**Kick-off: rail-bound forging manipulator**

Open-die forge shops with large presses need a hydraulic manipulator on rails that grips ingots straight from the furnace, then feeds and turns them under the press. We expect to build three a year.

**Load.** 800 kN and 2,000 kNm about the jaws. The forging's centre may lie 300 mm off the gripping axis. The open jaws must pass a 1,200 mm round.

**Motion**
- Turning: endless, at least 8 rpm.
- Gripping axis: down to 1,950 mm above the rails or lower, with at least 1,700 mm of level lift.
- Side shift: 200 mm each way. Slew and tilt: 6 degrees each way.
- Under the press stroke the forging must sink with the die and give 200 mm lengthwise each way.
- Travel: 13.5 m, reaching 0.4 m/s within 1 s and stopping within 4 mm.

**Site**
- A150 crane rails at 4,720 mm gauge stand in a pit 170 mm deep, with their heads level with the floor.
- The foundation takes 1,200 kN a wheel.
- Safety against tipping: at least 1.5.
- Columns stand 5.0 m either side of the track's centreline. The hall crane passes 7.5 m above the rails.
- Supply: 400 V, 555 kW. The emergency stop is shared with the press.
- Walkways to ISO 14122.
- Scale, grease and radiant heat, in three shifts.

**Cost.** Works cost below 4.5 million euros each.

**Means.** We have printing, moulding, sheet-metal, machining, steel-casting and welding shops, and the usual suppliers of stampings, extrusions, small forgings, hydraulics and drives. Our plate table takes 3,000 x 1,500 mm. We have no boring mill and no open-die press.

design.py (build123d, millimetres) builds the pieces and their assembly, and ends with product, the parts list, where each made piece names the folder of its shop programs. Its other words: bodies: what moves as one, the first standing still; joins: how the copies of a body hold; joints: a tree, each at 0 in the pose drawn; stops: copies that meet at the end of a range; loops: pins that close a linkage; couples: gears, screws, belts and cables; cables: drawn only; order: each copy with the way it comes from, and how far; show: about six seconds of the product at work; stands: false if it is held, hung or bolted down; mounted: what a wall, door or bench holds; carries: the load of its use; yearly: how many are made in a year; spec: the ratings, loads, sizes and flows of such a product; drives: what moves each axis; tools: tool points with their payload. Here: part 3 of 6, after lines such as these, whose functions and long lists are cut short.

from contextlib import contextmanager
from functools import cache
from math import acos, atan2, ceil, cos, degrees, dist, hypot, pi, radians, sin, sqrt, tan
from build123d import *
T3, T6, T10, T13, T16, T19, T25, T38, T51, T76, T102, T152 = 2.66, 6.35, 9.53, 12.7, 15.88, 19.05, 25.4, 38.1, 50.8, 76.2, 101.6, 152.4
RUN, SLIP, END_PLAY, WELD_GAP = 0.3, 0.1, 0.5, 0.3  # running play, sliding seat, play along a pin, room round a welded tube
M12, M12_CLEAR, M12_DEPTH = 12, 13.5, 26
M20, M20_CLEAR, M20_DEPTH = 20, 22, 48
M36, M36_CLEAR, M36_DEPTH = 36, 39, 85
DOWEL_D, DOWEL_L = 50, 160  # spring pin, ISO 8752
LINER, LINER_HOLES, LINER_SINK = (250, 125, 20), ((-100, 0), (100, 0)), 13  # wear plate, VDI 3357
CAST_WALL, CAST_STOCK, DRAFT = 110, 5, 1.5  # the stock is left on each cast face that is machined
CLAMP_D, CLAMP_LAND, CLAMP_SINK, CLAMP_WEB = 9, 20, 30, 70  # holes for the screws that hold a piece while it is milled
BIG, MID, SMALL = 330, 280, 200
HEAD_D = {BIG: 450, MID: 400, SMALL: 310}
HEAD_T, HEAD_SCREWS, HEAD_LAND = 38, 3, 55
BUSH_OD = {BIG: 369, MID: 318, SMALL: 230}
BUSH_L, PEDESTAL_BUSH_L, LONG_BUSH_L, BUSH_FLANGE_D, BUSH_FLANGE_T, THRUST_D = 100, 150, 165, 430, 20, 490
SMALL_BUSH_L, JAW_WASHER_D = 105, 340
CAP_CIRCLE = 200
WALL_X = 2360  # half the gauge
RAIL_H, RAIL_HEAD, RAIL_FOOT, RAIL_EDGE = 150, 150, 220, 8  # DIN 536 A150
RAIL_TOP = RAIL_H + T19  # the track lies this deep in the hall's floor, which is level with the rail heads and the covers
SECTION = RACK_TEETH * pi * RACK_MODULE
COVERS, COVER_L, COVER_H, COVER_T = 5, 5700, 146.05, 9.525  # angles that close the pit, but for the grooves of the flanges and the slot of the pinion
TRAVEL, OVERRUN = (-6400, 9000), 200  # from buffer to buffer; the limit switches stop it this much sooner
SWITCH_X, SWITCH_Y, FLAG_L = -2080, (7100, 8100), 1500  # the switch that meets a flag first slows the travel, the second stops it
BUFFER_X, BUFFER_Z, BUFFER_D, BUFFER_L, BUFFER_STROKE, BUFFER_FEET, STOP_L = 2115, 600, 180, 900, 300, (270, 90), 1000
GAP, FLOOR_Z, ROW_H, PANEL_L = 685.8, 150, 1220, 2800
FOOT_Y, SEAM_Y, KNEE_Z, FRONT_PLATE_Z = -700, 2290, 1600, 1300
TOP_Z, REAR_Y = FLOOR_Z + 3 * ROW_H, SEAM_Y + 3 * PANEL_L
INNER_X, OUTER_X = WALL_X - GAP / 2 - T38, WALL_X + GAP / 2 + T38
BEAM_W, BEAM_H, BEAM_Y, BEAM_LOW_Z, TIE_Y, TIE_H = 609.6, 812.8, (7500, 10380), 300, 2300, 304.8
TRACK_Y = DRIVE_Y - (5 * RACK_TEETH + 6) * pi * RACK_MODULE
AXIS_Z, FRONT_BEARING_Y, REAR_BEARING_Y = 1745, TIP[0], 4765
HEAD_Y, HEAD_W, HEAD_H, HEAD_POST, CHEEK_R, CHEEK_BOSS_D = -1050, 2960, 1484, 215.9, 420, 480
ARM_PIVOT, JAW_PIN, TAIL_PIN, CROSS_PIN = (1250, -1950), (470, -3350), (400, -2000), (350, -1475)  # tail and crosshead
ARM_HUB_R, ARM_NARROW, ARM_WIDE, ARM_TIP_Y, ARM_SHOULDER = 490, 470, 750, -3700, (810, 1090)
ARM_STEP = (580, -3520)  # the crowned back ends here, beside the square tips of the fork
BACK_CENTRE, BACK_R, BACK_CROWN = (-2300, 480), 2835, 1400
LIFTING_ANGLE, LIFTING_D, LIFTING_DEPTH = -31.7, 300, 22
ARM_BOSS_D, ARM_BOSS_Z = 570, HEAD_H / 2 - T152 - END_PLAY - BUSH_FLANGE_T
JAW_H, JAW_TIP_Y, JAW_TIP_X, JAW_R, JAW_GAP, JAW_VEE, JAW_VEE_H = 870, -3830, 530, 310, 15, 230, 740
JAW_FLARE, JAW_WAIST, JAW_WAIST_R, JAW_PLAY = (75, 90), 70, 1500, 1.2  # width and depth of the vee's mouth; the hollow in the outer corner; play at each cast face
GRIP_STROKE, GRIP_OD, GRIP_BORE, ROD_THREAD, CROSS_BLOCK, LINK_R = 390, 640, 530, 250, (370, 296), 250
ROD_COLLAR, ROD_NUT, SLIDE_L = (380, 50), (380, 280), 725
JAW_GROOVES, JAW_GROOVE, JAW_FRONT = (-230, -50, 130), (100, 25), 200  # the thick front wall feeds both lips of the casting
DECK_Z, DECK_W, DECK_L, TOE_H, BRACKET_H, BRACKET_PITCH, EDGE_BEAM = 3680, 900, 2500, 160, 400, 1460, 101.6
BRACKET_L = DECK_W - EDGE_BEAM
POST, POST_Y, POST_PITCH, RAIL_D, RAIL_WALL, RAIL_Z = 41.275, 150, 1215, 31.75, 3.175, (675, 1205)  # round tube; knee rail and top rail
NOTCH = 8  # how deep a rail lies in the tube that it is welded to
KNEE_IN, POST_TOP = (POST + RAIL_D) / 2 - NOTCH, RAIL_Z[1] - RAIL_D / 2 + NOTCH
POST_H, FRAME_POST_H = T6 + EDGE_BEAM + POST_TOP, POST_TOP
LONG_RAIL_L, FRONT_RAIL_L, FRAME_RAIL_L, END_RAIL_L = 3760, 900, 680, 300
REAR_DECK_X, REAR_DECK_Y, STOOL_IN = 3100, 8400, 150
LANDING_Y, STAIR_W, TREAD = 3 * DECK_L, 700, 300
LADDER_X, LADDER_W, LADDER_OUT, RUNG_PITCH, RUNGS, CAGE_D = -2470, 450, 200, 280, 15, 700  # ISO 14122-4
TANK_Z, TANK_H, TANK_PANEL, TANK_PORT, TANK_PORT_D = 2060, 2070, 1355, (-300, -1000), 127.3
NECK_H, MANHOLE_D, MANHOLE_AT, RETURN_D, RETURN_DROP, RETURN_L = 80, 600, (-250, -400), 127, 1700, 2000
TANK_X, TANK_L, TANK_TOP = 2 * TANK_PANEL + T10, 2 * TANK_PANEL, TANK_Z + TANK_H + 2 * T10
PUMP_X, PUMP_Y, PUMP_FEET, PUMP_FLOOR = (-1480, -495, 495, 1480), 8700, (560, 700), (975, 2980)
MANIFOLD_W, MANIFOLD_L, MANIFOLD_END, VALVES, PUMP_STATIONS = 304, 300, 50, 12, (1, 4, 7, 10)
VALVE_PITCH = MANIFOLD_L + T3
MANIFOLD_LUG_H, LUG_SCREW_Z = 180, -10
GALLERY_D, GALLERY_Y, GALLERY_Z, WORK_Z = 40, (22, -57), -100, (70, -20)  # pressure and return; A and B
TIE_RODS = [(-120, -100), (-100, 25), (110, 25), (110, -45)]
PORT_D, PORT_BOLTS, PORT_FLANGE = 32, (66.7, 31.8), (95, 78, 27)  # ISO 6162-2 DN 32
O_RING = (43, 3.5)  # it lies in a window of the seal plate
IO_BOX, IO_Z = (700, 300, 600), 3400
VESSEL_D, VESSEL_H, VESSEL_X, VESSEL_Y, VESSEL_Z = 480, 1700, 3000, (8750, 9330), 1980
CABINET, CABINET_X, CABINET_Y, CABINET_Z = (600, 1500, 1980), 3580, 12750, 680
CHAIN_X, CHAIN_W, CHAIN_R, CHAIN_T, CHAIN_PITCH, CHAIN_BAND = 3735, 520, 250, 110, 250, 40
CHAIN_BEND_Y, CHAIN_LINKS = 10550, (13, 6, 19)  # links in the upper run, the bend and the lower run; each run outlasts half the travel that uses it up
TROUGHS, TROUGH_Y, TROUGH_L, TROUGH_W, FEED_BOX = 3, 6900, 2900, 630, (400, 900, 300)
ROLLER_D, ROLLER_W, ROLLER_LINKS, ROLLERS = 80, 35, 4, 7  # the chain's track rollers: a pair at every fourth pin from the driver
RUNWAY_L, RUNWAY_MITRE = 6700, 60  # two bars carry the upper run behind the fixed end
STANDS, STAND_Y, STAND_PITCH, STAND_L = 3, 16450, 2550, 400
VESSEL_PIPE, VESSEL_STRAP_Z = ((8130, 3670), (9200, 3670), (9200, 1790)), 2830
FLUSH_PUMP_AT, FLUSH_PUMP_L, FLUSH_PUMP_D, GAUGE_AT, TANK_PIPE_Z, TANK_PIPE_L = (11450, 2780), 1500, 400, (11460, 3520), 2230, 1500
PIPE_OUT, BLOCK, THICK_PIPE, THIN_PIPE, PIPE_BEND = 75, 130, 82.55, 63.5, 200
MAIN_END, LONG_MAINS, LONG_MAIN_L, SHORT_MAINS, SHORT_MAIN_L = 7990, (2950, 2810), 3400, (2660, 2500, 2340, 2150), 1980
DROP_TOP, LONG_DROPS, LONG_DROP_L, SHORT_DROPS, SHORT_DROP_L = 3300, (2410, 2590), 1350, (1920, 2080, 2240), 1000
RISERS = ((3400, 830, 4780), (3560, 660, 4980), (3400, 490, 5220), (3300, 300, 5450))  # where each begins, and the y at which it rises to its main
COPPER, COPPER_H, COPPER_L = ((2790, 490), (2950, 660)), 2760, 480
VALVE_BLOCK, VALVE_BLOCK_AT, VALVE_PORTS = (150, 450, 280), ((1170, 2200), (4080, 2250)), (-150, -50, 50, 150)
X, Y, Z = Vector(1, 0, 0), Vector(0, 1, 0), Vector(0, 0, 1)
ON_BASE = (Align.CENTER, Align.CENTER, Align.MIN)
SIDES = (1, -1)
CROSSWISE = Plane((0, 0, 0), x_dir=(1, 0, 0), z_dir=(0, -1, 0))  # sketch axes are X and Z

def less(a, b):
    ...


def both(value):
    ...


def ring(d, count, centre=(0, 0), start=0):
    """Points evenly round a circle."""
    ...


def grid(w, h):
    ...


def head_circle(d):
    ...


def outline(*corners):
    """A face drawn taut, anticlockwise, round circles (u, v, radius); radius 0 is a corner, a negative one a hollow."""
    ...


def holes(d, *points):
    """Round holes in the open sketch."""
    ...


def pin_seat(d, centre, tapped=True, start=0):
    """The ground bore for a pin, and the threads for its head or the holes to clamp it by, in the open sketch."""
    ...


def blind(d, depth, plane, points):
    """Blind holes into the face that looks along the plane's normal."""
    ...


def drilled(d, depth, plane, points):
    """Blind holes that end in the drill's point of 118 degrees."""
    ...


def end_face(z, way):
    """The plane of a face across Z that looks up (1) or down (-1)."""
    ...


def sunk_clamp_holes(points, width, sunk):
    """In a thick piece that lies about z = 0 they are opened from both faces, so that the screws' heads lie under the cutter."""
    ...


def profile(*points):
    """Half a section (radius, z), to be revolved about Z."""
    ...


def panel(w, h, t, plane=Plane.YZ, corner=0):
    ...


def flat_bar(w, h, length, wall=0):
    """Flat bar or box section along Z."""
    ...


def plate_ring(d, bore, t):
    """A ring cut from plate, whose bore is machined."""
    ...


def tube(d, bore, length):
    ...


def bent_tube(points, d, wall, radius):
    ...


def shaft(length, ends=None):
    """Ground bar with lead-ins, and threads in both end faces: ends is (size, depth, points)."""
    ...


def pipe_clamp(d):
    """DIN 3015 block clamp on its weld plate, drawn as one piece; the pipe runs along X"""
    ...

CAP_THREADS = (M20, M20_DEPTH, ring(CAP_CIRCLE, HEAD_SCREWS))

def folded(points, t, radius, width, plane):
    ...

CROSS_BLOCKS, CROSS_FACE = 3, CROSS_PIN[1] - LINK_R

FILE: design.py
def make_head_wall():
    """The head is welded from plate, as its cheeks could not be fed in one casting"""
    with BuildPart() as part:
        with BuildSketch(CROSSWISE):
            RectangleRounded(HEAD_W, HEAD_H, 20)
            holes(ROD_COLLAR[0] + 20, (0, 0))
        extrude(amount=T152 / 2, both=True)
    return part.part


def make_head_cheek():
    back = HEAD_Y - T152
    with BuildPart() as part:
        with BuildSketch():
            add(outline((0, back, 0), (0, ARM_PIVOT[1] - CHEEK_R, 0), (*ARM_PIVOT, CHEEK_R), (HEAD_W / 2, back - HEAD_POST, 0), (HEAD_W / 2, back, 0)))
            pin_seat(BIG, ARM_PIVOT, tapped=False)
            holes(HEAD_D[MID] + 10, TAIL_PIN)  # way in for the tail pin
        extrude(amount=T152 / 2, both=True)
    return part.part


def make_head_post():
    return flat_bar(T152, HEAD_POST, HEAD_H - 2 * T152)


def make_cheek_boss():
    return plate_ring(CHEEK_BOSS_D, BIG + RUN, T76)


GUIDE_BAR_L = HEAD_Y - T152 - ARM_PIVOT[1] + CHEEK_R


def make_guide_bar():
    """Two on each cheek guide the crosshead"""
    return flat_bar(T76, T102, GUIDE_BAR_L)


ARM_PIN_L = HEAD_H + 2 * T76 + END_PLAY


def make_arm_pin():
    return shaft(ARM_PIN_L, CAP_THREADS)


A_JAW, A_TAIL = less(JAW_PIN, ARM_PIVOT), less(TAIL_PIN, ARM_PIVOT)
A_TIP, A_INNER = ARM_TIP_Y - ARM_PIVOT[1], JAW_GAP - ARM_PIVOT[0]
A_STEP, FORK_GAP = less(ARM_STEP, ARM_PIVOT), JAW_H / 2 + T10 + JAW_PLAY
ARM_CLAMPS = [(-520, 60), (-620, -380), (60, -620)]


def arm_back(inset):
    """The crowned back: an arc turned about an upright axis."""
    r, crown, h = BACK_R - inset, BACK_CROWN - inset, ARM_WIDE + 50
    edge = r - crown + sqrt(crown**2 - h**2)
    with BuildPart() as part:
        with BuildSketch(Plane.XZ):
            with BuildLine():
                ThreePointArc((edge, -h), (r, 0), (edge, h))
                Polyline((edge, h), (0, h), (0, -h), (edge, -h))
            make_face()
        revolve(revolution_arc=150)
    return Pos(*BACK_CENTRE) * Rot(0, 0, -120) * part.part


@cache
def arm_body(stock=0):
    """The tong arm's outside, with its pivot at the origin."""
    (low, high), narrow, wide = ARM_SHOULDER, ARM_NARROW, ARM_WIDE
    with BuildPart() as tips, Locations((A_STEP[0], A_STEP[1] + 150, 0)):
        Box(-A_INNER, 400, 2 * wide + 20, align=(Align.MAX, Align.MAX, Align.CENTER))
    back = arm_back(0) + tips.part
    with BuildPart() as part:
        with BuildSketch():
            add(outline((0, 0, ARM_HUB_R), (*A_TAIL, LINK_R), (-1150, -620, -250), (A_INNER + 100, -1280, 100), (A_INNER + 40, A_TIP + 40, 40), (A_STEP[0] - 40, A_TIP + 40, 40),
                        (A_STEP[0] + 10, A_STEP[1] - 10, -10), (-280, A_STEP[1] + 40, 40), (200, -1300, 40), (620, -400, 40)))
        extrude(amount=wide, both=True, taper=DRAFT)
        add(back, mode=Mode.INTERSECT)
        for way in SIDES:
            with BuildSketch(Plane.XZ):
                with BuildLine():
                    ThreePointArc((low, way * narrow), (low + 0.35 * (high - low), way * (narrow + 0.62 * (wide - narrow))), (high + 15, way * (wide + 5)))
                    Polyline((high + 15, way * (wide + 5)), (0, way * (wide + 5)), (0, way * (ARM_BOSS_Z + stock)), (ARM_BOSS_D / 2, way * (ARM_BOSS_Z + stock)), (ARM_BOSS_D / 2 + 15, way * narrow), (low, way * narrow))
                make_face()
            revolve(mode=Mode.SUBTRACT)
            with BuildSketch(Plane((0, 0, way * narrow), x_dir=(1, 0, 0), z_dir=(0, 0, way))):
                with Locations((-900, 0)):
                    Rectangle(900, 900)  # the tail stays narrow
            extrude(amount=wide - narrow + 10, taper=-DRAFT, mode=Mode.SUBTRACT)
    return part.part


@cache
def arm_room():
    """What the core leaves open: the channel for the links and the fork for the jaw."""
    wall, (low, high) = CAST_WALL, ARM_SHOULDER
    narrow, wide, out = ARM_NARROW - wall, ARM_WIDE - wall, A_INNER - 150
    back = arm_back(wall)
    with BuildPart() as part:
        with BuildSketch():
            add(outline((0, 0, ARM_HUB_R - wall), (-250, ARM_HUB_R - wall, 0), (-250, 600, 0), (out, 600, 0), (out, A_TIP + wall, 0), (-690, A_TIP + wall, 0), (200, -1190, 0), (560, -400, 0)))
        extrude(amount=wide, both=True)
        add(back, mode=Mode.INTERSECT)
        for way in SIDES:
            revolve(profile((0, way * narrow), (low + 70, way * narrow), (low + 180, way * (wide - 80)), (high + 70, way * (wide + 5)), (0, way * (wide + 5))), mode=Mode.SUBTRACT)
            with Locations((-1000, 100, way * (narrow + 200))):
                Box(1200, 1300, 400, mode=Mode.SUBTRACT)
            with Locations((*A_JAW, way * (FORK_GAP + 150))):
                Cylinder(175, 300, mode=Mode.SUBTRACT)  # boss for the jaw pin
        with BuildSketch():
            add(outline((*A_JAW, JAW_R + 25), (out, A_JAW[1] + 620, 0), (out, A_TIP - 100, 0), (A_JAW[0] + JAW_R + 25, A_TIP - 100, 0)))
        extrude(amount=FORK_GAP, both=True)
        with BuildSketch(CROSSWISE.offset(-A_TIP - wall - 5)):
            Polygon((out, -690), (A_INNER + 10, -690), (A_INNER + 190, -FORK_GAP + 20), (A_INNER + 190, FORK_GAP - 20), (A_INNER + 10, 690), (out, 690), align=None)
        extrude(amount=wall + 50)  # the fork's tips are bevelled to clear a round ingot
    return part.part


LIFTING_FACE = Plane(Vector(*BACK_CENTRE, 0) + Vector(BACK_R - LIFTING_DEPTH, 0, 0).rotate(Axis.Z, LIFTING_ANGLE), z_dir=X.rotate(Axis.Z, LIFTING_ANGLE))
ARM_BORES = ((BUSH_OD[BIG], (0, 0)), (SMALL + RUN, A_JAW), (MID + RUN, A_TAIL))
ARM_HEADS = ((SMALL, A_JAW, ARM_WIDE), (MID, A_TAIL, ARM_NARROW))


def make_tong_arm():
    body, room = arm_body(), arm_room()
    with BuildPart() as part:
        add(body)
        add(room, mode=Mode.SUBTRACT)
        for d, centre in ARM_BORES:
            with Locations(centre):
                Cylinder(d / 2, 2 * ARM_WIDE + 20, mode=Mode.SUBTRACT)
        sunk_clamp_holes(ARM_CLAMPS, 2 * ARM_NARROW, CAST_WALL - CLAMP_WEB)
        with Locations(LIFTING_FACE):
            Cylinder(LIFTING_D / 2, 60, align=ON_BASE, mode=Mode.SUBTRACT)  # seat for a lifting eye
        blind(M36, 65, LIFTING_FACE, [(0, 0)])
        for way in SIDES:
            for d, centre, z in ARM_HEADS:
                blind(M20, M20_DEPTH, Plane((*centre, way * z), x_dir=(0, 1, 0), z_dir=(0, 0, way)), ring(head_circle(d), HEAD_SCREWS))
    return part.part


J_FACE, J_TIP, J_CORNER = JAW_GAP - JAW_PIN[0], JAW_TIP_Y - JAW_PIN[1], JAW_TIP_X - JAW_PIN[0]
JAW_CLAMPS = ring(BUSH_OD[SMALL] + 3 * CLAMP_LAND, 4, start=-90)[:3]  # under the washers
JAW_SEAT_D, JAW_SEAT_Z = JAW_WASHER_D + 2, JAW_H / 2 + T10 - T13  # the washers' milled seats
J_NOSE, J_NOSE_R = (J_CORNER - 50, J_TIP + 50), 50
J_SIDE = degrees(atan2(J_NOSE[1], J_NOSE[0]) + acos((JAW_R - J_NOSE_R) / hypot(*J_NOSE)))  # the way the outer side looks


@cache
def jaw_body():
    with BuildPart() as part:
        with BuildSketch():
            add(outline((0, 0, JAW_R), (J_FACE + 40, JAW_R - 50, 40), (J_FACE + 25, J_TIP + 25, 25), (*J_NOSE, J_NOSE_R)))
        extrude(amount=JAW_H / 2, both=True, taper=DRAFT)
    return part.part


@cache
def jaw_rooms():
    """The gripping vee with its flared mouth and the grooves that leave teeth to bite into the hot steel, the pocket behind it, and the waist in the outer corner."""
    wall, h, (wider, deep) = CAST_WALL - 10, JAW_H / 2 - CAST_WALL, JAW_FLARE
    section = lambda deeper, lip: outline((J_FACE + JAW_VEE - 200, 0, 200 + deeper), (J_FACE, lip, 0), (J_FACE - 100, lip, 0), (J_FACE - 100, -lip, 0), (J_FACE, -lip, 0))
    with BuildPart() as vee:
        for y, length, deeper in [(0, 2 * (100 - J_TIP), 0), *[(y, *JAW_GROOVE) for y in JAW_GROOVES]]:
            with BuildSketch(CROSSWISE.offset(-y)):
                add(section(deeper, JAW_VEE_H / 2 + deeper))
            extrude(amount=length / 2, both=True)
        for y, deeper in ((J_TIP + deep, -2), (J_TIP - 2, wider)):
            with BuildSketch(CROSSWISE.offset(-y)):
                add(section(deeper, JAW_VEE_H / 2 + deeper / 2))
        loft(ruled=True)
    with BuildPart() as pocket:
        with BuildSketch(CROSSWISE.offset(-J_TIP - wall)):
            Polygon((JAW_R - wall, -h), (JAW_R - wall, h), (J_FACE + 165, h), (J_FACE + JAW_VEE + wall, 70), (J_FACE + JAW_VEE + wall, -70), (J_FACE + 165, -h), align=None)
        extrude(amount=J_TIP + wall - JAW_R - 100)
        with BuildSketch():
            add(outline((JAW_R - wall, JAW_R + 200, 0), (J_FACE, JAW_R + 200, 0), (J_FACE, J_TIP + JAW_FRONT, 0), (J_CORNER - 70, J_TIP + JAW_FRONT, 0), (JAW_R - wall, -70, 0)))
        extrude(amount=h, both=True, mode=Mode.INTERSECT)
    with BuildPart() as waist:
        with BuildSketch(Plane((*J_NOSE, 0), x_dir=(1, -1, 0), z_dir=(-1, -1, 0))):
            with Locations((J_NOSE_R - JAW_WAIST + JAW_WAIST_R, 0)):
                Circle(JAW_WAIST_R)
            Rectangle(2 * J_NOSE_R + 120, JAW_H + 20, mode=Mode.INTERSECT)
        extrude(amount=300, both=True)
    return vee.part, pocket.part, waist.part


def make_jaw():
    body, rooms = jaw_body(), jaw_rooms()
    with BuildPart() as part:
        add(body)
        add(rooms, mode=Mode.SUBTRACT)
        Cylinder(BUSH_OD[SMALL] / 2, JAW_H + 20, mode=Mode.SUBTRACT)
        for way in SIDES:
            blind(JAW_SEAT_D, JAW_H / 2 - JAW_SEAT_Z, end_face(way * JAW_H / 2, way), [(0, 0)])
        sunk_clamp_holes(JAW_CLAMPS, JAW_H, CAST_WALL - CLAMP_WEB)
    return part.part


def make_jaw_washer():
    """The jaw turns on it; it is the shim that sets the play, cut from 9.5, 12.7 or 15.9 plate to suit the cast fork as measured"""
    return tube(JAW_WASHER_D, BUSH_OD[SMALL] + 2, T13)


def make_crosshead_block():
    with BuildPart() as part:
        with BuildSketch(CROSSWISE):
            Rectangle(*CROSS_BLOCK)
            holes(ROD_THREAD + 4, (0, 0))
        extrude(amount=T152 / 2, both=True)
    return part.part


def make_crosshead_plate():
    with BuildPart() as part:
        with BuildSketch():
            SlotCenterToCenter(2 * CROSS_PIN[0], 2 * LINK_R)
            holes(BUSH_OD[MID], (CROSS_PIN[0], 0), (-CROSS_PIN[0], 0))
            holes(CLAMP_D, *grid(CROSS_PIN[0], LINK_R))
            with Locations((0, CROSS_BLOCKS * T152 - LINK_R)):
                Rectangle(ROD_COLLAR[0] - 120, LINK_R, align=(Align.CENTER, Align.MIN), mode=Mode.SUBTRACT)  # room for the rod's collar
        extrude(amount=T102 / 2, both=True)
    return part.part


SLIDE_Z = CROSS_BLOCK[1] / 2 + T102
SLIDE_H = HEAD_H / 2 - T152 - END_PLAY - LINER[2] - SLIDE_Z
SLIDE_SEATS = [Plane((0, 0, SLIDE_H), x_dir=Y, z_dir=Z), *[Plane((way * T152 / 2, end * (SLIDE_L - LINER[0]) / 2, SLIDE_H - LINER[1] / 2), x_dir=Y, z_dir=X * way) for way in SIDES for end in SIDES]]


def make_crosshead_slide():
    """Its liners run between the guide bars and keep both arms in step, so that the rod only pulls"""
    with BuildPart() as part:
        Box(T152, SLIDE_L, SLIDE_H, align=ON_BASE)
        for seat in SLIDE_SEATS:
            blind(M12, M12_DEPTH, seat, LINER_HOLES)
    return part.part


CROSS_PLATE_Z = (CROSS_BLOCK[1] + T102) / 2
TONG_LINK_Z = CROSS_PLATE_Z + T102 + END_PLAY
L_TAIL = less(TAIL_PIN, CROSS_PIN)


def make_tong_link():
    with BuildPart() as part:
        with BuildSketch():
            add(outline((0, 0, LINK_R), (*L_TAIL, LINK_R)))
            pin_seat(MID, (0, 0), start=90)
            holes(BUSH_OD[MID], L_TAIL)
        extrude(amount=T102 / 2, both=True)
    return part.part


def make_link_spacer():
    return tube(381, 330.2, 2 * TONG_LINK_Z - T102)


# ---------------------------------------------------------------- Walkways
DECK_FOLD = [(0, -T6 / 2), (DECK_W - T6 / 2, -T6 / 2), (DECK_W - T6 / 2, TOE_H)], T6, 12, DECK_L


def make_deck_plate():
    return folded(*DECK_FOLD, CROSSWISE)


def make_toe_board():
    return panel(DECK_W, TOE_H + T6, T6, CROSSWISE)


def make_deck_bracket():
    with BuildPart() as part:
        with BuildSketch(CROSSWISE):
            Polygon((0, 0), (0, -BRACKET_H), (50, -BRACKET_H), (BRACKET_L, -EDGE_BEAM), (BRACKET_L, 0), align=None)
        extrude(amount=T13 / 2, both=True)
    return part.part


def make_edge_beam():
    return flat_bar(EDGE_BEAM, EDGE_BEAM, 1.5 * DECK_L - 50, T6)


def stool(reach):
    with BuildPart() as part:
        with BuildSketch(CROSSWISE):
            Polygon((-STOOL_IN, TOP_Z), (GAP / 2, TOP_Z), (reach, TANK_TOP - EDGE_BEAM), (reach, TANK_TOP), (-STOOL_IN, TANK_TOP), align=None)
        extrude(amount=T13 / 2, both=True)
    return part.part


def make_deck_stool():
    return stool(REAR_DECK_X - WALL_X - EDGE_BEAM)


LANDING_X, LANDING_L = REAR_DECK_X - DECK_W, REAR_DECK_Y - LANDING_Y
LANDING_W = OUTER_X + DECK_W - LANDING_X
LANDING_FOLD = [(0, -T6 / 2), (LANDING_W - T6 / 2, -T6 / 2), (LANDING_W - T6 / 2, TOE_H)], T6, 12, LANDING_L
STAIR_RISE = (TANK_TOP + T6 - DECK_Z) / 3
STAIR_Y = [-T6 / 2 - k * TREAD for k in (2, 1, 0)]
STAIR_Z = [0, STAIR_RISE - T6 / 2, 2 * STAIR_RISE - T6 / 2, 3 * STAIR_RISE]
STAIR_FOLD = [(y, z) for y, ends in zip(STAIR_Y, zip(STAIR_Z, STAIR_Z[1:])) for z in ends], T6, 12, STAIR_W


def make_landing_stool():
    return stool(OUTER_X + DECK_W - WALL_X - 20)


def make_landing():
    return folded(*LANDING_FOLD, CROSSWISE)


def make_stair():
    return folded(*STAIR_FOLD, Plane.YZ)


INNER_EDGE = WALL_X - STOOL_IN - EDGE_BEAM  # of the rear decks, beside the pumps' well
INNER_L, TANK_RAIL_L, BACK_RAIL_L = REAR_Y - LANDING_Y, 2 * INNER_EDGE, REAR_DECK_X - 100 - LADDER_X - LADDER_W / 2 - 50
END_TOE_L, LADDER_TOE_L, TOE_BAR_H = 540, 370, TOE_H + T6


def make_inner_beam():
    return flat_bar(EDGE_BEAM, EDGE_BEAM, INNER_L, T6)


def toe_bar(length):
    """Cut from plate, as no flat bar has this width; those over 3000 are butt welded from two strips"""
    return flat_bar(T6, TOE_BAR_H, length)


def make_inner_toe():
    return toe_bar(INNER_L)


def make_tank_toe():
    return toe_bar(TANK_RAIL_L)


def make_back_toe():
    return toe_bar(BACK_RAIL_L)


def make_end_toe():
    return toe_bar(END_TOE_L)


def make_ladder_toe():
    return toe_bar(LADDER_TOE_L)


def make_rear_beam():
    return flat_bar(EDGE_BEAM, EDGE_BEAM, 2 * DECK_L, T6)


def make_beam_bracket():
    with BuildPart() as part:
        with BuildSketch(CROSSWISE):
            reach = REAR_DECK_X - EDGE_BEAM - TANK_X - T102
            Polygon((0, -T10), (0, -300), (reach, -EDGE_BEAM), (reach, -T10), align=None)
        extrude(amount=T13 / 2, both=True)
    return part.part


def rail_tube(length, d=RAIL_D):
    return tube(d, d - 2 * RAIL_WALL, length)


def post_notches(height):
    """Where the rails cross a post, seen along them; +x is the inner side."""
    return [(inward, height / 2 - POST_TOP + z) for inward, z in zip((KNEE_IN, 0), RAIL_Z)]


def notched_tube(length, d, notches):
    blank = rail_tube(length, d)
    with BuildPart() as part:
        add(blank)
        blind(RAIL_D, d, Plane.XZ.offset(d / 2), notches)
    return part.part


def make_post():
    return notched_tube(POST_H, POST, post_notches(POST_H))


def make_frame_post():
    return notched_tube(FRAME_POST_H, POST, post_notches(FRAME_POST_H))


def make_beam_cap():
    return flat_bar(EDGE_BEAM, EDGE_BEAM, T6)


def make_rail_cap():
    return tube(RAIL_D, 0, T6)


SHORT_RAIL_L, INNER_RAIL_L = 2 * DECK_L, INNER_L - 100


def make_long_rail():
    return rail_tube(LONG_RAIL_L)


FRONT_RAIL_NOTCH = [(0, (FRONT_RAIL_L + RAIL_D) / 2 - NOTCH)]


def make_front_rail():
    return notched_tube(FRONT_RAIL_L, RAIL_D, FRONT_RAIL_NOTCH)


def make_frame_rail():
    return rail_tube(FRAME_RAIL_L)


def make_end_rail():
    return rail_tube(END_RAIL_L)


def make_short_rail():
    return rail_tube(SHORT_RAIL_L)


def make_inner_rail():
    return rail_tube(INNER_RAIL_L)


def make_tank_rail():
    return rail_tube(TANK_RAIL_L)


def make_back_rail():
    return rail_tube(BACK_RAIL_L)


def make_ladder():
    """It hangs on the tank's back, which is y = 0; the top rung lies on z = 0."""
    foot, top, r = -(RUNGS - 1) * RUNG_PITCH - 80, RAIL_Z[1], CAGE_D / 2
    hoops = [top - 25 - 750 * k for k in range(5)]
    with BuildPart() as part:
        for x in (LADDER_W / 2, -LADDER_W / 2):
            with Locations((x, LADDER_OUT, (foot + top) / 2)):
                Box(20, 80, top - foot)
            with Locations(*[(x, LADDER_OUT / 2, z) for z in (-100, 150 - TANK_H)]):
                Box(20, LADDER_OUT, 100)
        with Locations(*[(0, LADDER_OUT, -k * RUNG_PITCH) for k in range(RUNGS)], *[(0, LADDER_OUT - 25, z - 50) for z in RAIL_Z]):
            Box(LADDER_W, 30, 30)  # rungs, and the bars of the gate
        with Locations((0, LADDER_OUT / 2 + 5, -4)):
            Box(LADDER_W, LADDER_OUT - 10, 8)  # the step across
        centre = (0, LADDER_OUT + r)
        for z in hoops:
            with BuildSketch(Plane.XY.offset(z)):
                for inset, mode in ((0, Mode.ADD), (8, Mode.SUBTRACT)):
                    add(outline((*centre, r - inset), (inset - LADDER_W / 2, LADDER_OUT - inset, 0), (LADDER_W / 2 - inset, LADDER_OUT - inset, 0)), mode=mode)
            extrude(amount=25, both=True)
        with Locations((*centre, (hoops[0] + hoops[-1]) / 2)), PolarLocations(r - 8, 5, 0, 225):
            Box(8, 40, hoops[0] - hoops[-1])
    return part.part


def make_stop_button():
    with BuildPart() as part:
        Box(80, 60, 60, align=ON_BASE)
        revolve(profile((0, 60), (12, 60), (12, 80), (20, 80), (20, 88), (0, 94)))
    return part.part


def make_work_light():
    with BuildPart() as part:
        Box(110, 300, 30, align=(Align.CENTER, Align.CENTER, Align.MAX))
        with BuildSketch(CROSSWISE):
            with Locations((-40, -55)):
                SlotOverall(300, 60)
        extrude(amount=170, both=True)
    return part.part


GREASER_FEET = (420, 200)


def make_greasing_unit():
    """Pump and drum between two uprights."""
    with BuildPart() as part:
        Box(GREASER_FEET[0] + 80, GREASER_FEET[1] + 80, T25, align=ON_BASE)
        with Locations((-170, 0, 0), (170, 0, 0)):
            Box(70, 120, 800, align=ON_BASE)
        Cylinder(130, 760, align=ON_BASE)
    return part.part


# ---------------------------------------------------------------- Power pack
def make_tail_bracket():
    with BuildPart() as part:
        with BuildSketch(Plane.YZ):
            Polygon((0, 0), (0, -1000), (100, -1000), (1050, -220), (TANK_L, -140), (TANK_L, 0), align=None)
        extrude(amount=T38 / 2, both=True)
    return part.part


def make_tank_wall():
    return panel(TANK_PANEL, TANK_H, T10)


def make_tank_baffle():
    """It stiffens floor, lid and walls; oil passes through the lower hole and air through the upper"""
    with BuildPart() as part:
        with BuildSketch(Plane.YZ):
            Rectangle(TANK_PANEL, TANK_H)
            holes(500, (0, 300 - TANK_H / 2))
            holes(100, (0, TANK_H / 2 - 100))
        extrude(amount=T10 / 2, both=True)
    return part.part


def make_tank_neck():
    """Its shut-off valve is left undrawn"""
    with BuildPart() as part:
        revolve(profile((TANK_PORT_D / 2, 0), (85, 0), (85, NECK_H - 25), (110, NECK_H - 25), (110, NECK_H), (50, NECK_H)))
    return part.part


def tank_sheet(manhole):
    with BuildPart() as part:
        with BuildSketch():
            Rectangle(TANK_X / 2, TANK_L + 2 * T10)
            holes(TANK_PORT_D, TANK_PORT)
            if manhole:
                holes(MANHOLE_D, MANHOLE_AT)
        extrude(amount=T10 / 2, both=True)
    return part.part


def make_tank_floor():
    """Its hole takes a suction line."""
    return tank_sheet(False)


def make_tank_lid():
    """Its small hole takes a return pipe or a breather."""
    return tank_sheet(True)


def make_manhole_cover():
    """Weld ring, gasket, cover and bolts, drawn as one piece"""
    a, r = MANHOLE_D / 2, MANHOLE_D / 2 + 60
    with BuildPart() as part:
        revolve(profile((a, 0), (r, 0), (r, 20), (r - 5, 20), (r - 5, 32), (0, 32), (0, 22), (a, 22)))
        with BuildSketch(Plane.XY.offset(32)), PolarLocations(a + 30, 16):
            RegularPolygon(9, 6, major_radius=False)
        extrude(amount=8)
    return part.part


RETURN_PATH, RETURN_WALL, RETURN_BEND = [(0, 0, 0), (0, 0, -RETURN_DROP), (0, RETURN_L, -RETURN_DROP)], 3.175, 400


def make_return_pipe():
    """It lets the oil out under its level, at the end of the tank away from the suction lines"""
    return bent_tube(RETURN_PATH, RETURN_D, RETURN_WALL, RETURN_BEND)


def make_breather():
    with BuildPart() as part:
        revolve(profile((TANK_PORT_D / 2, 0), (TANK_PORT_D / 2 + 15, 0), (TANK_PORT_D / 2 + 15, 120), (130, 120), (130, 300), (110, 320), (0, 320), (0, 140), (TANK_PORT_D / 2, 140)))
        with Locations((0, 0, 150)):
            Cylinder(15, 900, align=(Align.CENTER, Align.CENTER, Align.MAX))  # the probe for level and temperature
    return part.part


def make_tank_rib():
    return flat_bar(T102, T51, TANK_H, T6)


def make_pump_floor():
    with BuildPart() as part:
        with BuildSketch():
            Rectangle(*PUMP_FLOOR)
            holes(M20, *[(u, v + PUMP_Y - sum(BEAM_Y) / 2) for u, v in grid(*PUMP_FEET)])
        extrude(amount=T25 / 2, both=True)
    return part.part


PUMP_AXIS, PUMP_FILTER = 340, 520


def make_pump_set():
    """A 132 kW foot motor with its terminal box, bell housing, axial piston pump and pressure filter."""
    with BuildPart() as part:
        with BuildSketch(Plane.XY.offset(PUMP_AXIS)):
            Polygon((0, -700), (0, 1150), (130, 1150), (170, 1100), (170, 780), (330, 560), (330, 500), (240, 500), (240, 440), (255, 440), (255, -450), (300, -450), (300, -640), (240, -700), align=None)
        revolve(axis=Axis((0, 0, PUMP_AXIS), (0, 1, 0)))
        Box(PUMP_FEET[0] + 80, PUMP_FEET[1] + 100, T25, align=ON_BASE)
        Box(360, PUMP_FEET[1], PUMP_AXIS, align=ON_BASE)
        with Locations((0, 100, PUMP_AXIS + 320)):
            Box(320, 380, 200)
        with Locations((0, 950, PUMP_AXIS)):
            Cylinder(75, PUMP_FILTER, align=ON_BASE)
        blind(M20_CLEAR, T25, Plane.XY.offset(T25), grid(*PUMP_FEET))
    return part.part


def on_face(*points):
    """From the sizes of ISO 4401-10 to the block's top."""
    return [(v - 158.8 / 2, u - 190.5 / 2) for u, v in points]


VALVE_X = [(k - (VALVES - 1) / 2) * VALVE_PITCH for k in range(VALVES)]
VALVE_FEET = on_face((0, 0), (76.2, 0), (190.5, 0), (0, 158.8), (114.3, 158.8), (190.5, 158.8))
PORT_P, PORT_T, PORT_A, PORT_B = on_face((114.3, 35), (41.3, 35), (82.5, 123.8), (147.6, 123.8))
PILOT_PORTS, VALVE_PINS = on_face((41.3, 130.2), (168.3, 44.5)), on_face((147.6, 0), (41.3, 158.8))
GALLERIES = [(y, GALLERY_Z) for y in GALLERY_Y]
MANIFOLD_HALF = (VALVES * VALVE_PITCH + T3) / 2 + MANIFOLD_END
TIE_ROD_L = 3800
BLOCK_TOP, BLOCK_FRONT, BLOCK_BACK = Plane.XY.offset(MANIFOLD_W / 2), CROSSWISE.offset(MANIFOLD_W / 2), Plane((0, MANIFOLD_W / 2, GALLERY_Z), x_dir=X, z_dir=Y)
MANIFOLD_BORES = [
    (GALLERY_D, MANIFOLD_L, Plane.YZ.offset(MANIFOLD_L / 2), GALLERIES),
    (M20_CLEAR, MANIFOLD_L / 2 + 2, Plane.YZ.offset(MANIFOLD_L / 2), TIE_RODS),
    (M20_CLEAR, MANIFOLD_L / 2 + 2, Plane((-MANIFOLD_L / 2, 0, 0), x_dir=-Y, z_dir=-X), [(-y, z) for y, z in TIE_RODS]),
    (PORT_D, MANIFOLD_W / 2 - GALLERY_Z, BLOCK_TOP, [PORT_P, PORT_T]),
    (PORT_D, MANIFOLD_W / 2 - GALLERY_Y[0], BLOCK_BACK, [(0, 0)]),
    *[(PORT_D, MANIFOLD_W / 2 + y + 18, BLOCK_FRONT, [(x, z)]) for (x, y), z in zip((PORT_A, PORT_B), WORK_Z)],
    *[(PORT_D - 0.5, MANIFOLD_W / 2 - z, BLOCK_TOP, [at]) for at, z in zip((PORT_A, PORT_B), WORK_Z)],
    (11, 20, BLOCK_TOP, PILOT_PORTS),  # X and Y end blind: the pilot stage draws from P and drains to T
    (7.5, 8, BLOCK_TOP, VALVE_PINS),
]
MANIFOLD_THREADS = [
    (M20, M20_DEPTH, BLOCK_TOP, VALVE_FEET),
    (M12, M12_DEPTH, BLOCK_FRONT, [(PORT_A[0] + u, z + v) for z in WORK_Z for u, v in grid(*PORT_BOLTS)]),
    (M12, M12_DEPTH, BLOCK_BACK, grid(*PORT_BOLTS)),
]


def make_manifold_block():
    """One valve station, ground all over: pressure and return run through the row of blocks, two work ports look forward and a pump port back."""
    with BuildPart() as part:
        Box(MANIFOLD_L, MANIFOLD_W, MANIFOLD_W)
        for d, depth, plane, points in MANIFOLD_THREADS:
            blind(d, depth, plane, points)
        for d, depth, plane, points in MANIFOLD_BORES:
            drilled(d, depth, plane, points)
    return part.part


def manifold_plate(t, bore, rod_hole, threads=()):
    with BuildPart() as part:
        with BuildSketch(Plane.YZ):
            Rectangle(MANIFOLD_W, MANIFOLD_W)
            holes(bore, *GALLERIES)
            holes(rod_hole, *TIE_RODS)
            for v, u in threads:
                holes(M12, *[(y + u, z + v) for y, z in GALLERIES])
        extrude(amount=t / 2, both=True)
    return part.part


def make_seal_plate():
    """The tie rods locate it."""
    return manifold_plate(T3, O_RING[0] + 2 * O_RING[1], M20 + END_PLAY)


END_SEATS = [Plane((0, way * MANIFOLD_W / 2, LUG_SCREW_Z), x_dir=X, z_dir=Y * way) for way in SIDES]


def plain_end(t):
    return manifold_plate(t, PORT_D, M20_CLEAR, grid(*PORT_BOLTS))


def make_manifold_end():
    """It takes a hose's flange on each gallery, and is screwed between two lugs."""
    plate = plain_end(MANIFOLD_END)
    with BuildPart() as part:
        add(plate)
        for seat in END_SEATS:
            blind(M20, M20_DEPTH, seat, [(0, 0)])
    return part.part


LUG_SEAT = Plane((0, T102 / 2, (MANIFOLD_W - MANIFOLD_LUG_H) / 2 + LUG_SCREW_Z), x_dir=X, z_dir=Y)


def make_manifold_lug():
    with BuildPart() as part:
        Box(T51, T102, MANIFOLD_LUG_H)
        blind(M20_CLEAR, T102, LUG_SEAT, [(0, 0)])
    return part.part


def make_blind_flange():
    with BuildPart() as part:
        with BuildSketch():
            RectangleRounded(*PORT_FLANGE[:2], 14)
            holes(M12_CLEAR, *grid(*PORT_BOLTS))
        extrude(amount=PORT_FLANGE[2])
    return part.part


def make_gallery_seal():
    with BuildPart() as part:
        Torus(sum(O_RING) / 2, O_RING[1] / 2)
    return part.part


def make_tie_rod():
    with BuildPart() as part:
        revolve(profile((0, -TIE_ROD_L), (M20 / 2, -TIE_ROD_L), (M20 / 2, 0), (0, 0)))
    return part.part


def make_tie_nut():
    """ISO 4032 M20"""
    with BuildPart() as part:
        with BuildSketch():
            RegularPolygon(15, 6, major_radius=False)
            holes(M20, (0, 0))
        extrude(amount=18)
    return part.part


def make_port_plug():
    with BuildPart() as part:
        revolve(profile((0, -M36), (M36 / 2, -M36), (M36 / 2, 0), (24, 0), (24, 8), (0, 8)))
        with BuildSketch(Plane.XY.offset(8)):
            RegularPolygon(9.5, 6, major_radius=False)
        extrude(amount=-14, mode=Mode.SUBTRACT)
    return part.part


def make_io_box():
    with BuildPart() as part:
        Box(*IO_BOX)
        with Locations((0, IO_BOX[1] / 2, 0)):
            Box(IO_BOX[0] - 60, 30, IO_BOX[2] - 60)
    return part.part


def make_servo_valve():
    """ISO 4401 size 32, with its pilot stage and amplifier."""
    with BuildPart() as part:
        Box(205, 250, 150, align=ON_BASE)
        Box(100, 420, 130, align=ON_BASE)
        Box(90, 130, 290, align=ON_BASE)
        blind(M20_CLEAR, 150, Plane.XY.offset(150), VALVE_FEET)
        with Locations(*VALVE_PINS):
            Cylinder(3, 12)
    return part.part


def make_accumulator():
    """Piston accumulator with a ring round its middle."""
    r = VESSEL_D / 2
    with BuildPart() as part:
        revolve(profile((0, 0), (r, 0), (r, VESSEL_H / 2 - 30), (r + 12, VESSEL_H / 2 - 30), (r + 12, VESSEL_H / 2 + 30), (r, VESSEL_H / 2 + 30), (r, VESSEL_H - 60), (r - 60, VESSEL_H), (40, VESSEL_H), (40, VESSEL_H + 70), (0, VESSEL_H + 70)))
        blind(M20, M20_DEPTH, Plane((0, 0, 0), x_dir=(1, 0, 0), z_dir=(0, 0, -1)), grid(240, 240))
    return part.part


def make_vessel_shelf():
    with BuildPart() as part:
        with BuildSketch():
            with Locations(((OUTER_X + VESSEL_X + 270) / 2, sum(VESSEL_Y) / 2)):
                Rectangle(VESSEL_X + 270 - OUTER_X, VESSEL_Y[1] - VESSEL_Y[0] + 560)
            holes(M20_CLEAR, *[(VESSEL_X + u, y + v) for y in VESSEL_Y for u, v in grid(240, 240)])
            holes(100, *[(VESSEL_X, y) for y in VESSEL_Y])
        extrude(amount=T25 / 2, both=True)
    return part.part


STRAP_OUT, STRAP_L = VESSEL_X + 270 - OUTER_X - T6 / 2, VESSEL_Y[1] - VESSEL_Y[0] + 530
STRAP_FOLD = [(0, -STRAP_L / 2), (STRAP_OUT, -STRAP_L / 2), (STRAP_OUT, STRAP_L / 2), (0, STRAP_L / 2)], T6, 12, 100
STAY_L = VESSEL_X + 270 - OUTER_X


def make_vessel_strap():
    return folded(*STRAP_FOLD, Plane.XY)


def make_pipe_stay():
    return flat_bar(T51, T51, STAY_L, T6)

FLUSH_AXIS = FLUSH_PUMP_D / 2 + 30


def make_flushing_pump():
    """Motor, screw pump and fine filter in line on a plate; they keep the tank's oil clean."""
    r, end = FLUSH_PUMP_D / 2, FLUSH_PUMP_L / 2
    with BuildPart() as part:
        with BuildSketch(Plane.XY.offset(FLUSH_AXIS)):
            Polygon((-end, 0), (end, 0), (end, r - 50), (end - 50, r), (50, r), (50, r - 60), (-100, r - 90), (-300, r - 90), (-300, r - 30), (40 - end, r - 30), (-end, r - 70), align=None)
        revolve(axis=Axis((0, 0, FLUSH_AXIS), (1, 0, 0)))
        Box(FLUSH_PUMP_L, FLUSH_PUMP_D + 120, T13, align=ON_BASE)
        with Locations(*[(x, 0, 0) for x in both(end - 300)]):
            Box(200, 200, FLUSH_AXIS, align=ON_BASE)
    return part.part


def make_level_gauge():
    with BuildPart() as part:
        with BuildSketch():
            SlotOverall(440, 90, rotation=90)
        extrude(amount=45)
        with BuildSketch(Plane.XY.offset(45)):
            SlotOverall(340, 40, rotation=90)
        extrude(amount=-10, mode=Mode.SUBTRACT)
    return part.part


def make_oil_cooler():
    """Plate cooler with a duplex return filter on one skid."""
    with BuildPart() as part:
        Box(1500, 500, 60, align=ON_BASE)
        with Locations((-350, 0, 0)):
            Box(700, 420, 850, align=ON_BASE)
        with Locations((230, 0, 0), (560, 0, 0)):
            Cylinder(140, 700, align=ON_BASE)
    return part.part


OUTRIGGER_Y, OUTRIGGER_H = (CABINET_Y - CABINET[1] / 2 + 60, CABINET_Y + CABINET[1] / 2 - 250), 175


def make_outrigger():
    x1, top = CABINET_X + CABINET[0] / 2, CABINET_Z - T25
    with BuildPart() as part:
        with BuildSketch(CROSSWISE):
            inner, outer, cheek = WALL_X - GAP / 2, WALL_X + GAP / 2, TANK_Z - 140  # it spans between the tail brackets
            Polygon((inner, TANK_Z), (inner, cheek), (2150, 1780), (2150, 1250), (3150, top - OUTRIGGER_H), (x1, top - OUTRIGGER_H), (x1, top), (3220, top), (2400, 1450), (2400, 1750), (outer, cheek), (outer, TANK_Z), align=None)
        extrude(amount=T38 / 2, both=True)
    return part.part


CABINET_FEET = (440, 900)


def make_cabinet_floor():
    with BuildPart() as part:
        with BuildSketch():
            RectangleRounded(CABINET[0] + 40, CABINET[1] + 40, 20)
            holes(M20_CLEAR, *grid(*CABINET_FEET))
        extrude(amount=T25 / 2, both=True)
    return part.part


def make_cabinet():
    """Switch cabinet with two doors, a rain roof and the stop button."""
    w, length, h = CABINET
    with BuildPart() as part:
        Box(w, length, h - 30, align=ON_BASE)
        with Locations((0, 0, h - 30)):
            Box(w + 40, length + 40, 30, align=ON_BASE)
        with Locations(*[(w / 2, way * length / 4, h / 2) for way in SIDES]):
            Box(40, length / 2 - 30, h - 160)
        with Locations(*[(w / 2 + 20, way * 70, h / 2) for way in SIDES]):
            Box(50, 30, 180)
        with Locations(*[(w / 2 + 15, way * (length / 2 - 15), z) for way in SIDES for z in (400, h - 400)]):
            Cylinder(14, 120)  # hinges
        with Locations(Plane((w / 2, -length / 4, 900), z_dir=(1, 0, 0))):
            Cylinder(30, 70, align=ON_BASE)
        blind(M20, M20_DEPTH, Plane((0, 0, 0), x_dir=(1, 0, 0), z_dir=(0, 0, -1)), grid(*CABINET_FEET))
    return part.part


CABINET_STAY_L, CABINET_STAY_Z = CABINET_X + 150 - OUTER_X, 1980


def make_cabinet_stay():
    return flat_bar(T76, T51, CABINET_STAY_L)


CHAIN_LOW = T6 + END_PLAY - RAIL_TOP + CHAIN_T / 2  # the middle of each run
CHAIN_HIGH = CHAIN_LOW + 2 * CHAIN_R
DRIVER_Y, ANCHOR_Y = (CHAIN_BEND_Y + links * CHAIN_PITCH for links in CHAIN_LINKS[::2])
FEED_AT = (CHAIN_X + (TROUGH_W + FEED_BOX[0]) / 2, ANCHOR_Y + FEED_BOX[1] / 2)
TROUGH_FOLD = [(way * (TROUGH_W - T6) / 2, z) for way, z in ((-1, RAIL_TOP), (-1, T6 / 2), (1, T6 / 2), (1, RAIL_TOP))], T6, 12, TROUGH_L
RUNWAY_X, RUNWAY_TOP = TROUGH_W / 2 - T6 - T38 / 2, CHAIN_HIGH - ROLLER_D / 2 - END_PLAY
STAND_H = RAIL_TOP + RUNWAY_TOP - T13  # its walls end under the bars' tops, to leave room for the welds
STAND_FOLD = [(way * (TROUGH_W - T6) / 2, z) for way, z in ((-1, STAND_H), (-1, T6 / 2), (1, T6 / 2), (1, STAND_H))], T6, 12, STAND_L


def make_energy_chain():
    """All its links and track rollers, from the driver under the cabinet to the fixed end at the feed box."""
    upper, bend, lower = CHAIN_LINKS
    pins = [(DRIVER_Y - k * CHAIN_PITCH, CHAIN_HIGH) for k in range(upper)] + ring(2 * CHAIN_R, 2 * bend, (CHAIN_BEND_Y, CHAIN_LOW + CHAIN_R), 90)[:bend]
    pins += [(CHAIN_BEND_Y + k * CHAIN_PITCH, CHAIN_LOW) for k in range(lower + 1)]
    with BuildPart() as part:
        for k, (a, b) in enumerate(zip(pins, pins[1:])):
            inset, r = k % 2 * CHAIN_BAND / 4, CHAIN_T / 2 - k % 2 * 3  # inner and outer plates in turn
            with BuildSketch(*[Plane.YZ.offset(x) for x in both((CHAIN_W - CHAIN_BAND) / 2)]):
                add(outline((*a, r), (*b, r)))
            extrude(amount=CHAIN_BAND / 2 - inset, both=True)
            middle = Location((0, (a[0] + b[0]) / 2, (a[1] + b[1]) / 2), (degrees(atan2(b[1] - a[1], b[0] - a[0])), 0, 0))
            with Locations(middle), Locations(*[(0, 0, z) for z in both(CHAIN_T / 2 - 12)]):
                Box(CHAIN_W - CHAIN_BAND, 60, 12)  # the stays over and under the leads
        with BuildSketch(*[Plane.YZ.offset(x) for x in both((CHAIN_W + ROLLER_W) / 2)]), Locations(*pins[ROLLER_LINKS::ROLLER_LINKS][:ROLLERS]):
            Circle(ROLLER_D / 2)
        extrude(amount=ROLLER_W / 2, both=True)
        with Locations(*[(x, DRIVER_Y, CHAIN_HIGH) for x in both((CHAIN_W - CHAIN_BAND) / 2)]):
            Box(CHAIN_BAND + 10, 100, CHAIN_T / 2 + 5, align=ON_BASE)
        with Locations((0, DRIVER_Y + 50, CHAIN_HIGH + CHAIN_T / 2 + 5)):  # the driver reaches back from the outrigger
            Box(CHAIN_W + 10, DRIVER_Y - OUTRIGGER_Y[1] + 100, CABINET_Z - T25 - OUTRIGGER_H - CHAIN_HIGH - CHAIN_T / 2 - 5, align=(Align.CENTER, Align.MAX, Align.MIN))
    return part.part


def make_chain_trough():
    return folded(*TROUGH_FOLD, CROSSWISE)


def make_runway_stand():
    return folded(*STAND_FOLD, CROSSWISE)


def make_runway_bar():
    """Its front end is a ramp that picks up the chain's rollers."""
    with BuildPart() as part:
        with BuildSketch(Plane.YZ):
            Polygon((0, -T51 / 2), (RUNWAY_L, -T51 / 2), (RUNWAY_L, T51 / 2), (T51 * tan(radians(RUNWAY_MITRE)), T51 / 2), align=None)
        extrude(amount=T38 / 2, both=True)
    return part.part


def make_feed_box():
    """Power, fieldbus and water come up into it from the foundation"""
    w, length, h = FEED_BOX
    with BuildPart() as part:
        Box(w, length, h - 20, align=ON_BASE)
        Box(w - 40, length - 40, h, align=ON_BASE)
    return part.part


# ---------------------------------------------------------------- Pipework
PIPE_WALL = {THICK_PIPE: 12.7, THIN_PIPE: 9.525}
COPPER_PATH = [(0, 0, COPPER_H), (0, 0, 0), (0, COPPER_L, 0)]
RISER_NAMES = ("Springing riser", "Ahead riser", "Astern riser", "Return riser")
RISER_PATHS = [[(0, start, low), (0, y, low), (0, y, high), (0, MAIN_END - SHORT_MAIN_L - BLOCK, high)] for (start, low, y), high in zip(RISERS, SHORT_MAINS)]
VESSEL_PATH = [(0, y, z) for y, z in VESSEL_PIPE]
VESSEL_PIPE_X, TANK_PIPE_X = OUTER_X + STAY_L + THIN_PIPE / 2, TANK_X + T102 + THICK_PIPE / 2


def pipe(d, length):
    return tube(d, d - 2 * PIPE_WALL[d], length)


def make_long_main():
    return pipe(THICK_PIPE, LONG_MAIN_L)


def make_short_main():
    return pipe(THICK_PIPE, SHORT_MAIN_L)


def make_long_drop():
    return pipe(THIN_PIPE, LONG_DROP_L)


def make_short_drop():
    return pipe(THIN_PIPE, SHORT_DROP_L)


def thin_bend(path):
    return bent_tube(path, THIN_PIPE, PIPE_WALL[THIN_PIPE], PIPE_BEND)


def make_springing_riser():
    return thin_bend(RISER_PATHS[0])


def make_ahead_riser():
    return thin_bend(RISER_PATHS[1])


def make_astern_riser():
    return thin_bend(RISER_PATHS[2])


def make_return_riser():
    return thin_bend(RISER_PATHS[3])


def make_vessel_pipe():
    return thin_bend(VESSEL_PATH)


def make_tank_pipe():
    return pipe(THICK_PIPE, TANK_PIPE_L)


def make_elbow_pipe():
    return bent_tube(COPPER_PATH, THICK_PIPE, PIPE_WALL[THICK_PIPE], PIPE_BEND)


def make_port_block():
    """A weld-on ISO 6162 flange block: a cross, whose spare ports are plugged."""
    with BuildPart() as part:
        Box(BLOCK, BLOCK, PIPE_OUT + BLOCK / 2, align=ON_BASE)
        with Locations(Plane((0, 0, PIPE_OUT), z_dir=(1, 0, 0)), Plane((0, 0, PIPE_OUT), z_dir=(0, 1, 0))):
            Cylinder(16, BLOCK, mode=Mode.SUBTRACT)
        blind(25, BLOCK / 2, Plane.XY.offset(PIPE_OUT + BLOCK / 2), [(0, 0)])
    return part.part


def make_thick_clamp():
    return pipe_clamp(THICK_PIPE)


def make_thin_clamp():
    return pipe_clamp(THIN_PIPE)


def make_valve_block():
    """Shock and anti-cavitation valves in one block, with their cartridge caps outside."""
    t, length, h = VALVE_BLOCK
    with BuildPart() as part:
        Box(t, length, h)
        for way in SIDES:
            blind(32, 60, Plane((0, 0, way * h / 2), x_dir=(0, 1, 0), z_dir=(0, 0, way)), [(v, 0) for v in VALVE_PORTS])
        with Locations(Plane.YZ.offset(t / 2)), Locations((-110, 0), (110, 0)):
            Box(150, 150, 40, align=ON_BASE)
    return part.part


# ---------------------------------------------------------------- Where the copies go, what joins them, and in which order
PLACES, BODIES, JOINS, ORDER = {}, {"track": []}, [], [[]]
FLOOR = Pos(0, 0, RAIL_TOP)


def spot(x, y, z):
    """A point in the product's frame."""
    return [x, y, z + RAIL_TOP]


def facing(point, way, across=None):
    """Stands a piece at the point with its Z along way."""
    return Location(Plane(point, x_dir=across or (Z if abs(way.Y) > 0.99 else Y), z_dir=way))


def lying(x, y, z):
    return facing((x, y, z), Y, X)


def peel(y, way=1, x=0, up=0):
    return facing((x, y, AXIS_Z + up), Y * way)


def turned(side):
    return Rot(0, 0, 0 if side > 0 else 180)


def flipped(side):
    return Rot(0, 0 if side > 0 else 180, 0)


def hung(y, way=1):
    """On the peel's axis with X down: the gear case, and what is pinned to it."""
    return peel(y, way) * turned(-1)


def copy_of(name, body, place):
    PLACES.setdefault(name, []).append(FLOOR * place)
    copy = f"{name}-{len(PLACES[name])}"
    BODIES.setdefault(body, []).append(copy)
    return copy


def step(copies, way, travel, onward=()):
    """They come from that way; onward are the moves that lead further out."""
    moves = [[round(v, 4) for v in move] for move in (way * travel, *onward)]
    how = {"path": moves} if onward else {"from": [round(v, 6) for v in way], "travel": round(travel)}
    ORDER[-1].append({"put": copies, **(how if ORDER[-1] else {})})


def join(copy, **joins):
    for how, others in joins.items():
        JOINS.extend([copy, other, how] for other in ([others] if isinstance(others, str) else others))


def put(name, body, place, way=Z, travel=100, onward=(), **joins):
    """One copy comes from that way, and is joined to what is there."""
    copy = copy_of(name, body, place)
    step([copy], way, travel, onward)
    join(copy, **joins)
    return copy


def put_unit(names, bodies, place, way=Z, travel=100):
    """The fixed and the moving part of a bought unit go in together."""
    copies = [copy_of(name, body, place) for name, body in zip(names, bodies)]
    step(copies, way, travel)
    return copies


def screws(length, body, place, points, onward=(), name="Screw M20x"):
    """All are tightened to their torque and set in thread-locking compound"""
    step([copy_of(f"{name}{length}", body, place * Pos(u, v, 0)) for u, v in points], Plane(place).z_dir, length + 40, onward)


def batches(place, points, sideways):
    """Sideways: another flange stands behind the ring, so each is brought in from its side."""
    outward = lambda point: (Plane(place).from_local_coords((*point, 0)) - place.position).normalized()
    return [([point], [outward(point) * 1050]) for point in points] if sideways else [(points, ())]


def bolts(length, body, place, points, sideways=False):
    for batch, onward in batches(place, points, sideways):
        screws(length, body, place, batch, onward, "Bolt M36x")


@contextmanager
def aside(name, way, travel, onward=()):
    """What is put inside this block is built aside, and goes in as one."""
    ORDER.append([])
    yield
    steps = ORDER.pop()
    group = {"group": name, "steps": steps}
    step([f"@{name}"], way, travel, onward)
    ORDER[-1].insert(-1, group)


def pin(name, d, length, body, point, way, onward=(), screws_onward=()):
    place = facing(point, way)
    put(name, body, place, way, length + 60, onward)
    screws(70, body, place * Pos(0, 0, HEAD_T), ring(head_circle(d), HEAD_SCREWS), screws_onward or onward, "Bolt M20x")


def end_plate(body, point, way):
    place = facing(point, way)
    put("End plate", body, place, way, 50)
    screws(70, body, place * Pos(0, 0, HEAD_T), ring(CAP_CIRCLE, HEAD_SCREWS), name="Bolt M20x")


def flanged_bush(body, point, way, seat, name="Flanged bush"):
    return put(name, body, facing(point, way), way, LONG_BUSH_L + 10, press=seat)


def liner(body, place):
    put("Liner", body, place, Plane(place).z_dir, 30)
    screws(25, body, place * Pos(0, 0, LINER[2] - LINER_SINK), LINER_HOLES, name="Screw M12x")


def dowels(body, place, points, *seats, sunk=0, sideways=False):
    """Spring pins carry shear and torque; they give enough to enter drilled holes."""
    for batch, onward in batches(place, points, sideways):
        pins = [copy_of("Spring pin", body, place * Pos(u, v, 0)) for u, v in batch]
        step(pins, Plane(place).z_dir, DOWEL_L + sunk + 30, onward)
        for copy in pins:
            join(copy, press=seats)


HAND = {1: "near", -1: "far"}
SKIN_X = (GAP + T38) / 2
SKINS, SOLES, RAILS, RACKS, STOPS, WHEELS, DRIVES, PINIONS, FLANGES, ENDS, BUFFER_PLATES, LIFTS = ({} for _ in range(12))


def skin_at(side, face, y, z):
    """The panel of a frame's outer (1) or inner (-1) skin behind that point."""
    return SKINS[side, face, max(0, ceil((y - SEAM_Y) / PANEL_L)), int((z - FLOOR_Z) // ROW_H)]


STOP_Y = {-1: FOOT_Y + TRAVEL[0] - BUFFER_L, 1: REAR_Y + TRAVEL[1] + BUFFER_L}
COVERS_Y = sum(STOP_Y.values()) / 2 - COVERS * COVER_L / 2
FLAG_Y = (SWITCH_Y[1] + TRAVEL[0] + OVERRUN - FLAG_L / 2, SWITCH_Y[0] + TRAVEL[1] - OVERRUN + FLAG_L / 2)


def sole_at(s, y):
    return SOLES[s][int((y - TRACK_Y) // SECTION)]


def lay_covers(name, s, x, way, slid=False):
    """A row from stop to stop. The row that lies over the pinion's teeth is slid in from the rear end once the carriage stands."""
    middles = [COVERS_Y + (k + 0.5) * COVER_L for k in range(COVERS)]
    moves = lambda y: (Y, middles[-1] - y, [Z * 200]) if slid and y < middles[-1] else (Z, 200)
    return [put(name, "track", facing((s * x, y, COVER_H - RAIL_H), Y * way, X * way), *moves(y), weld=[sole_at(s, y + end * SECTION / 2) for end in SIDES]) for y in middles]
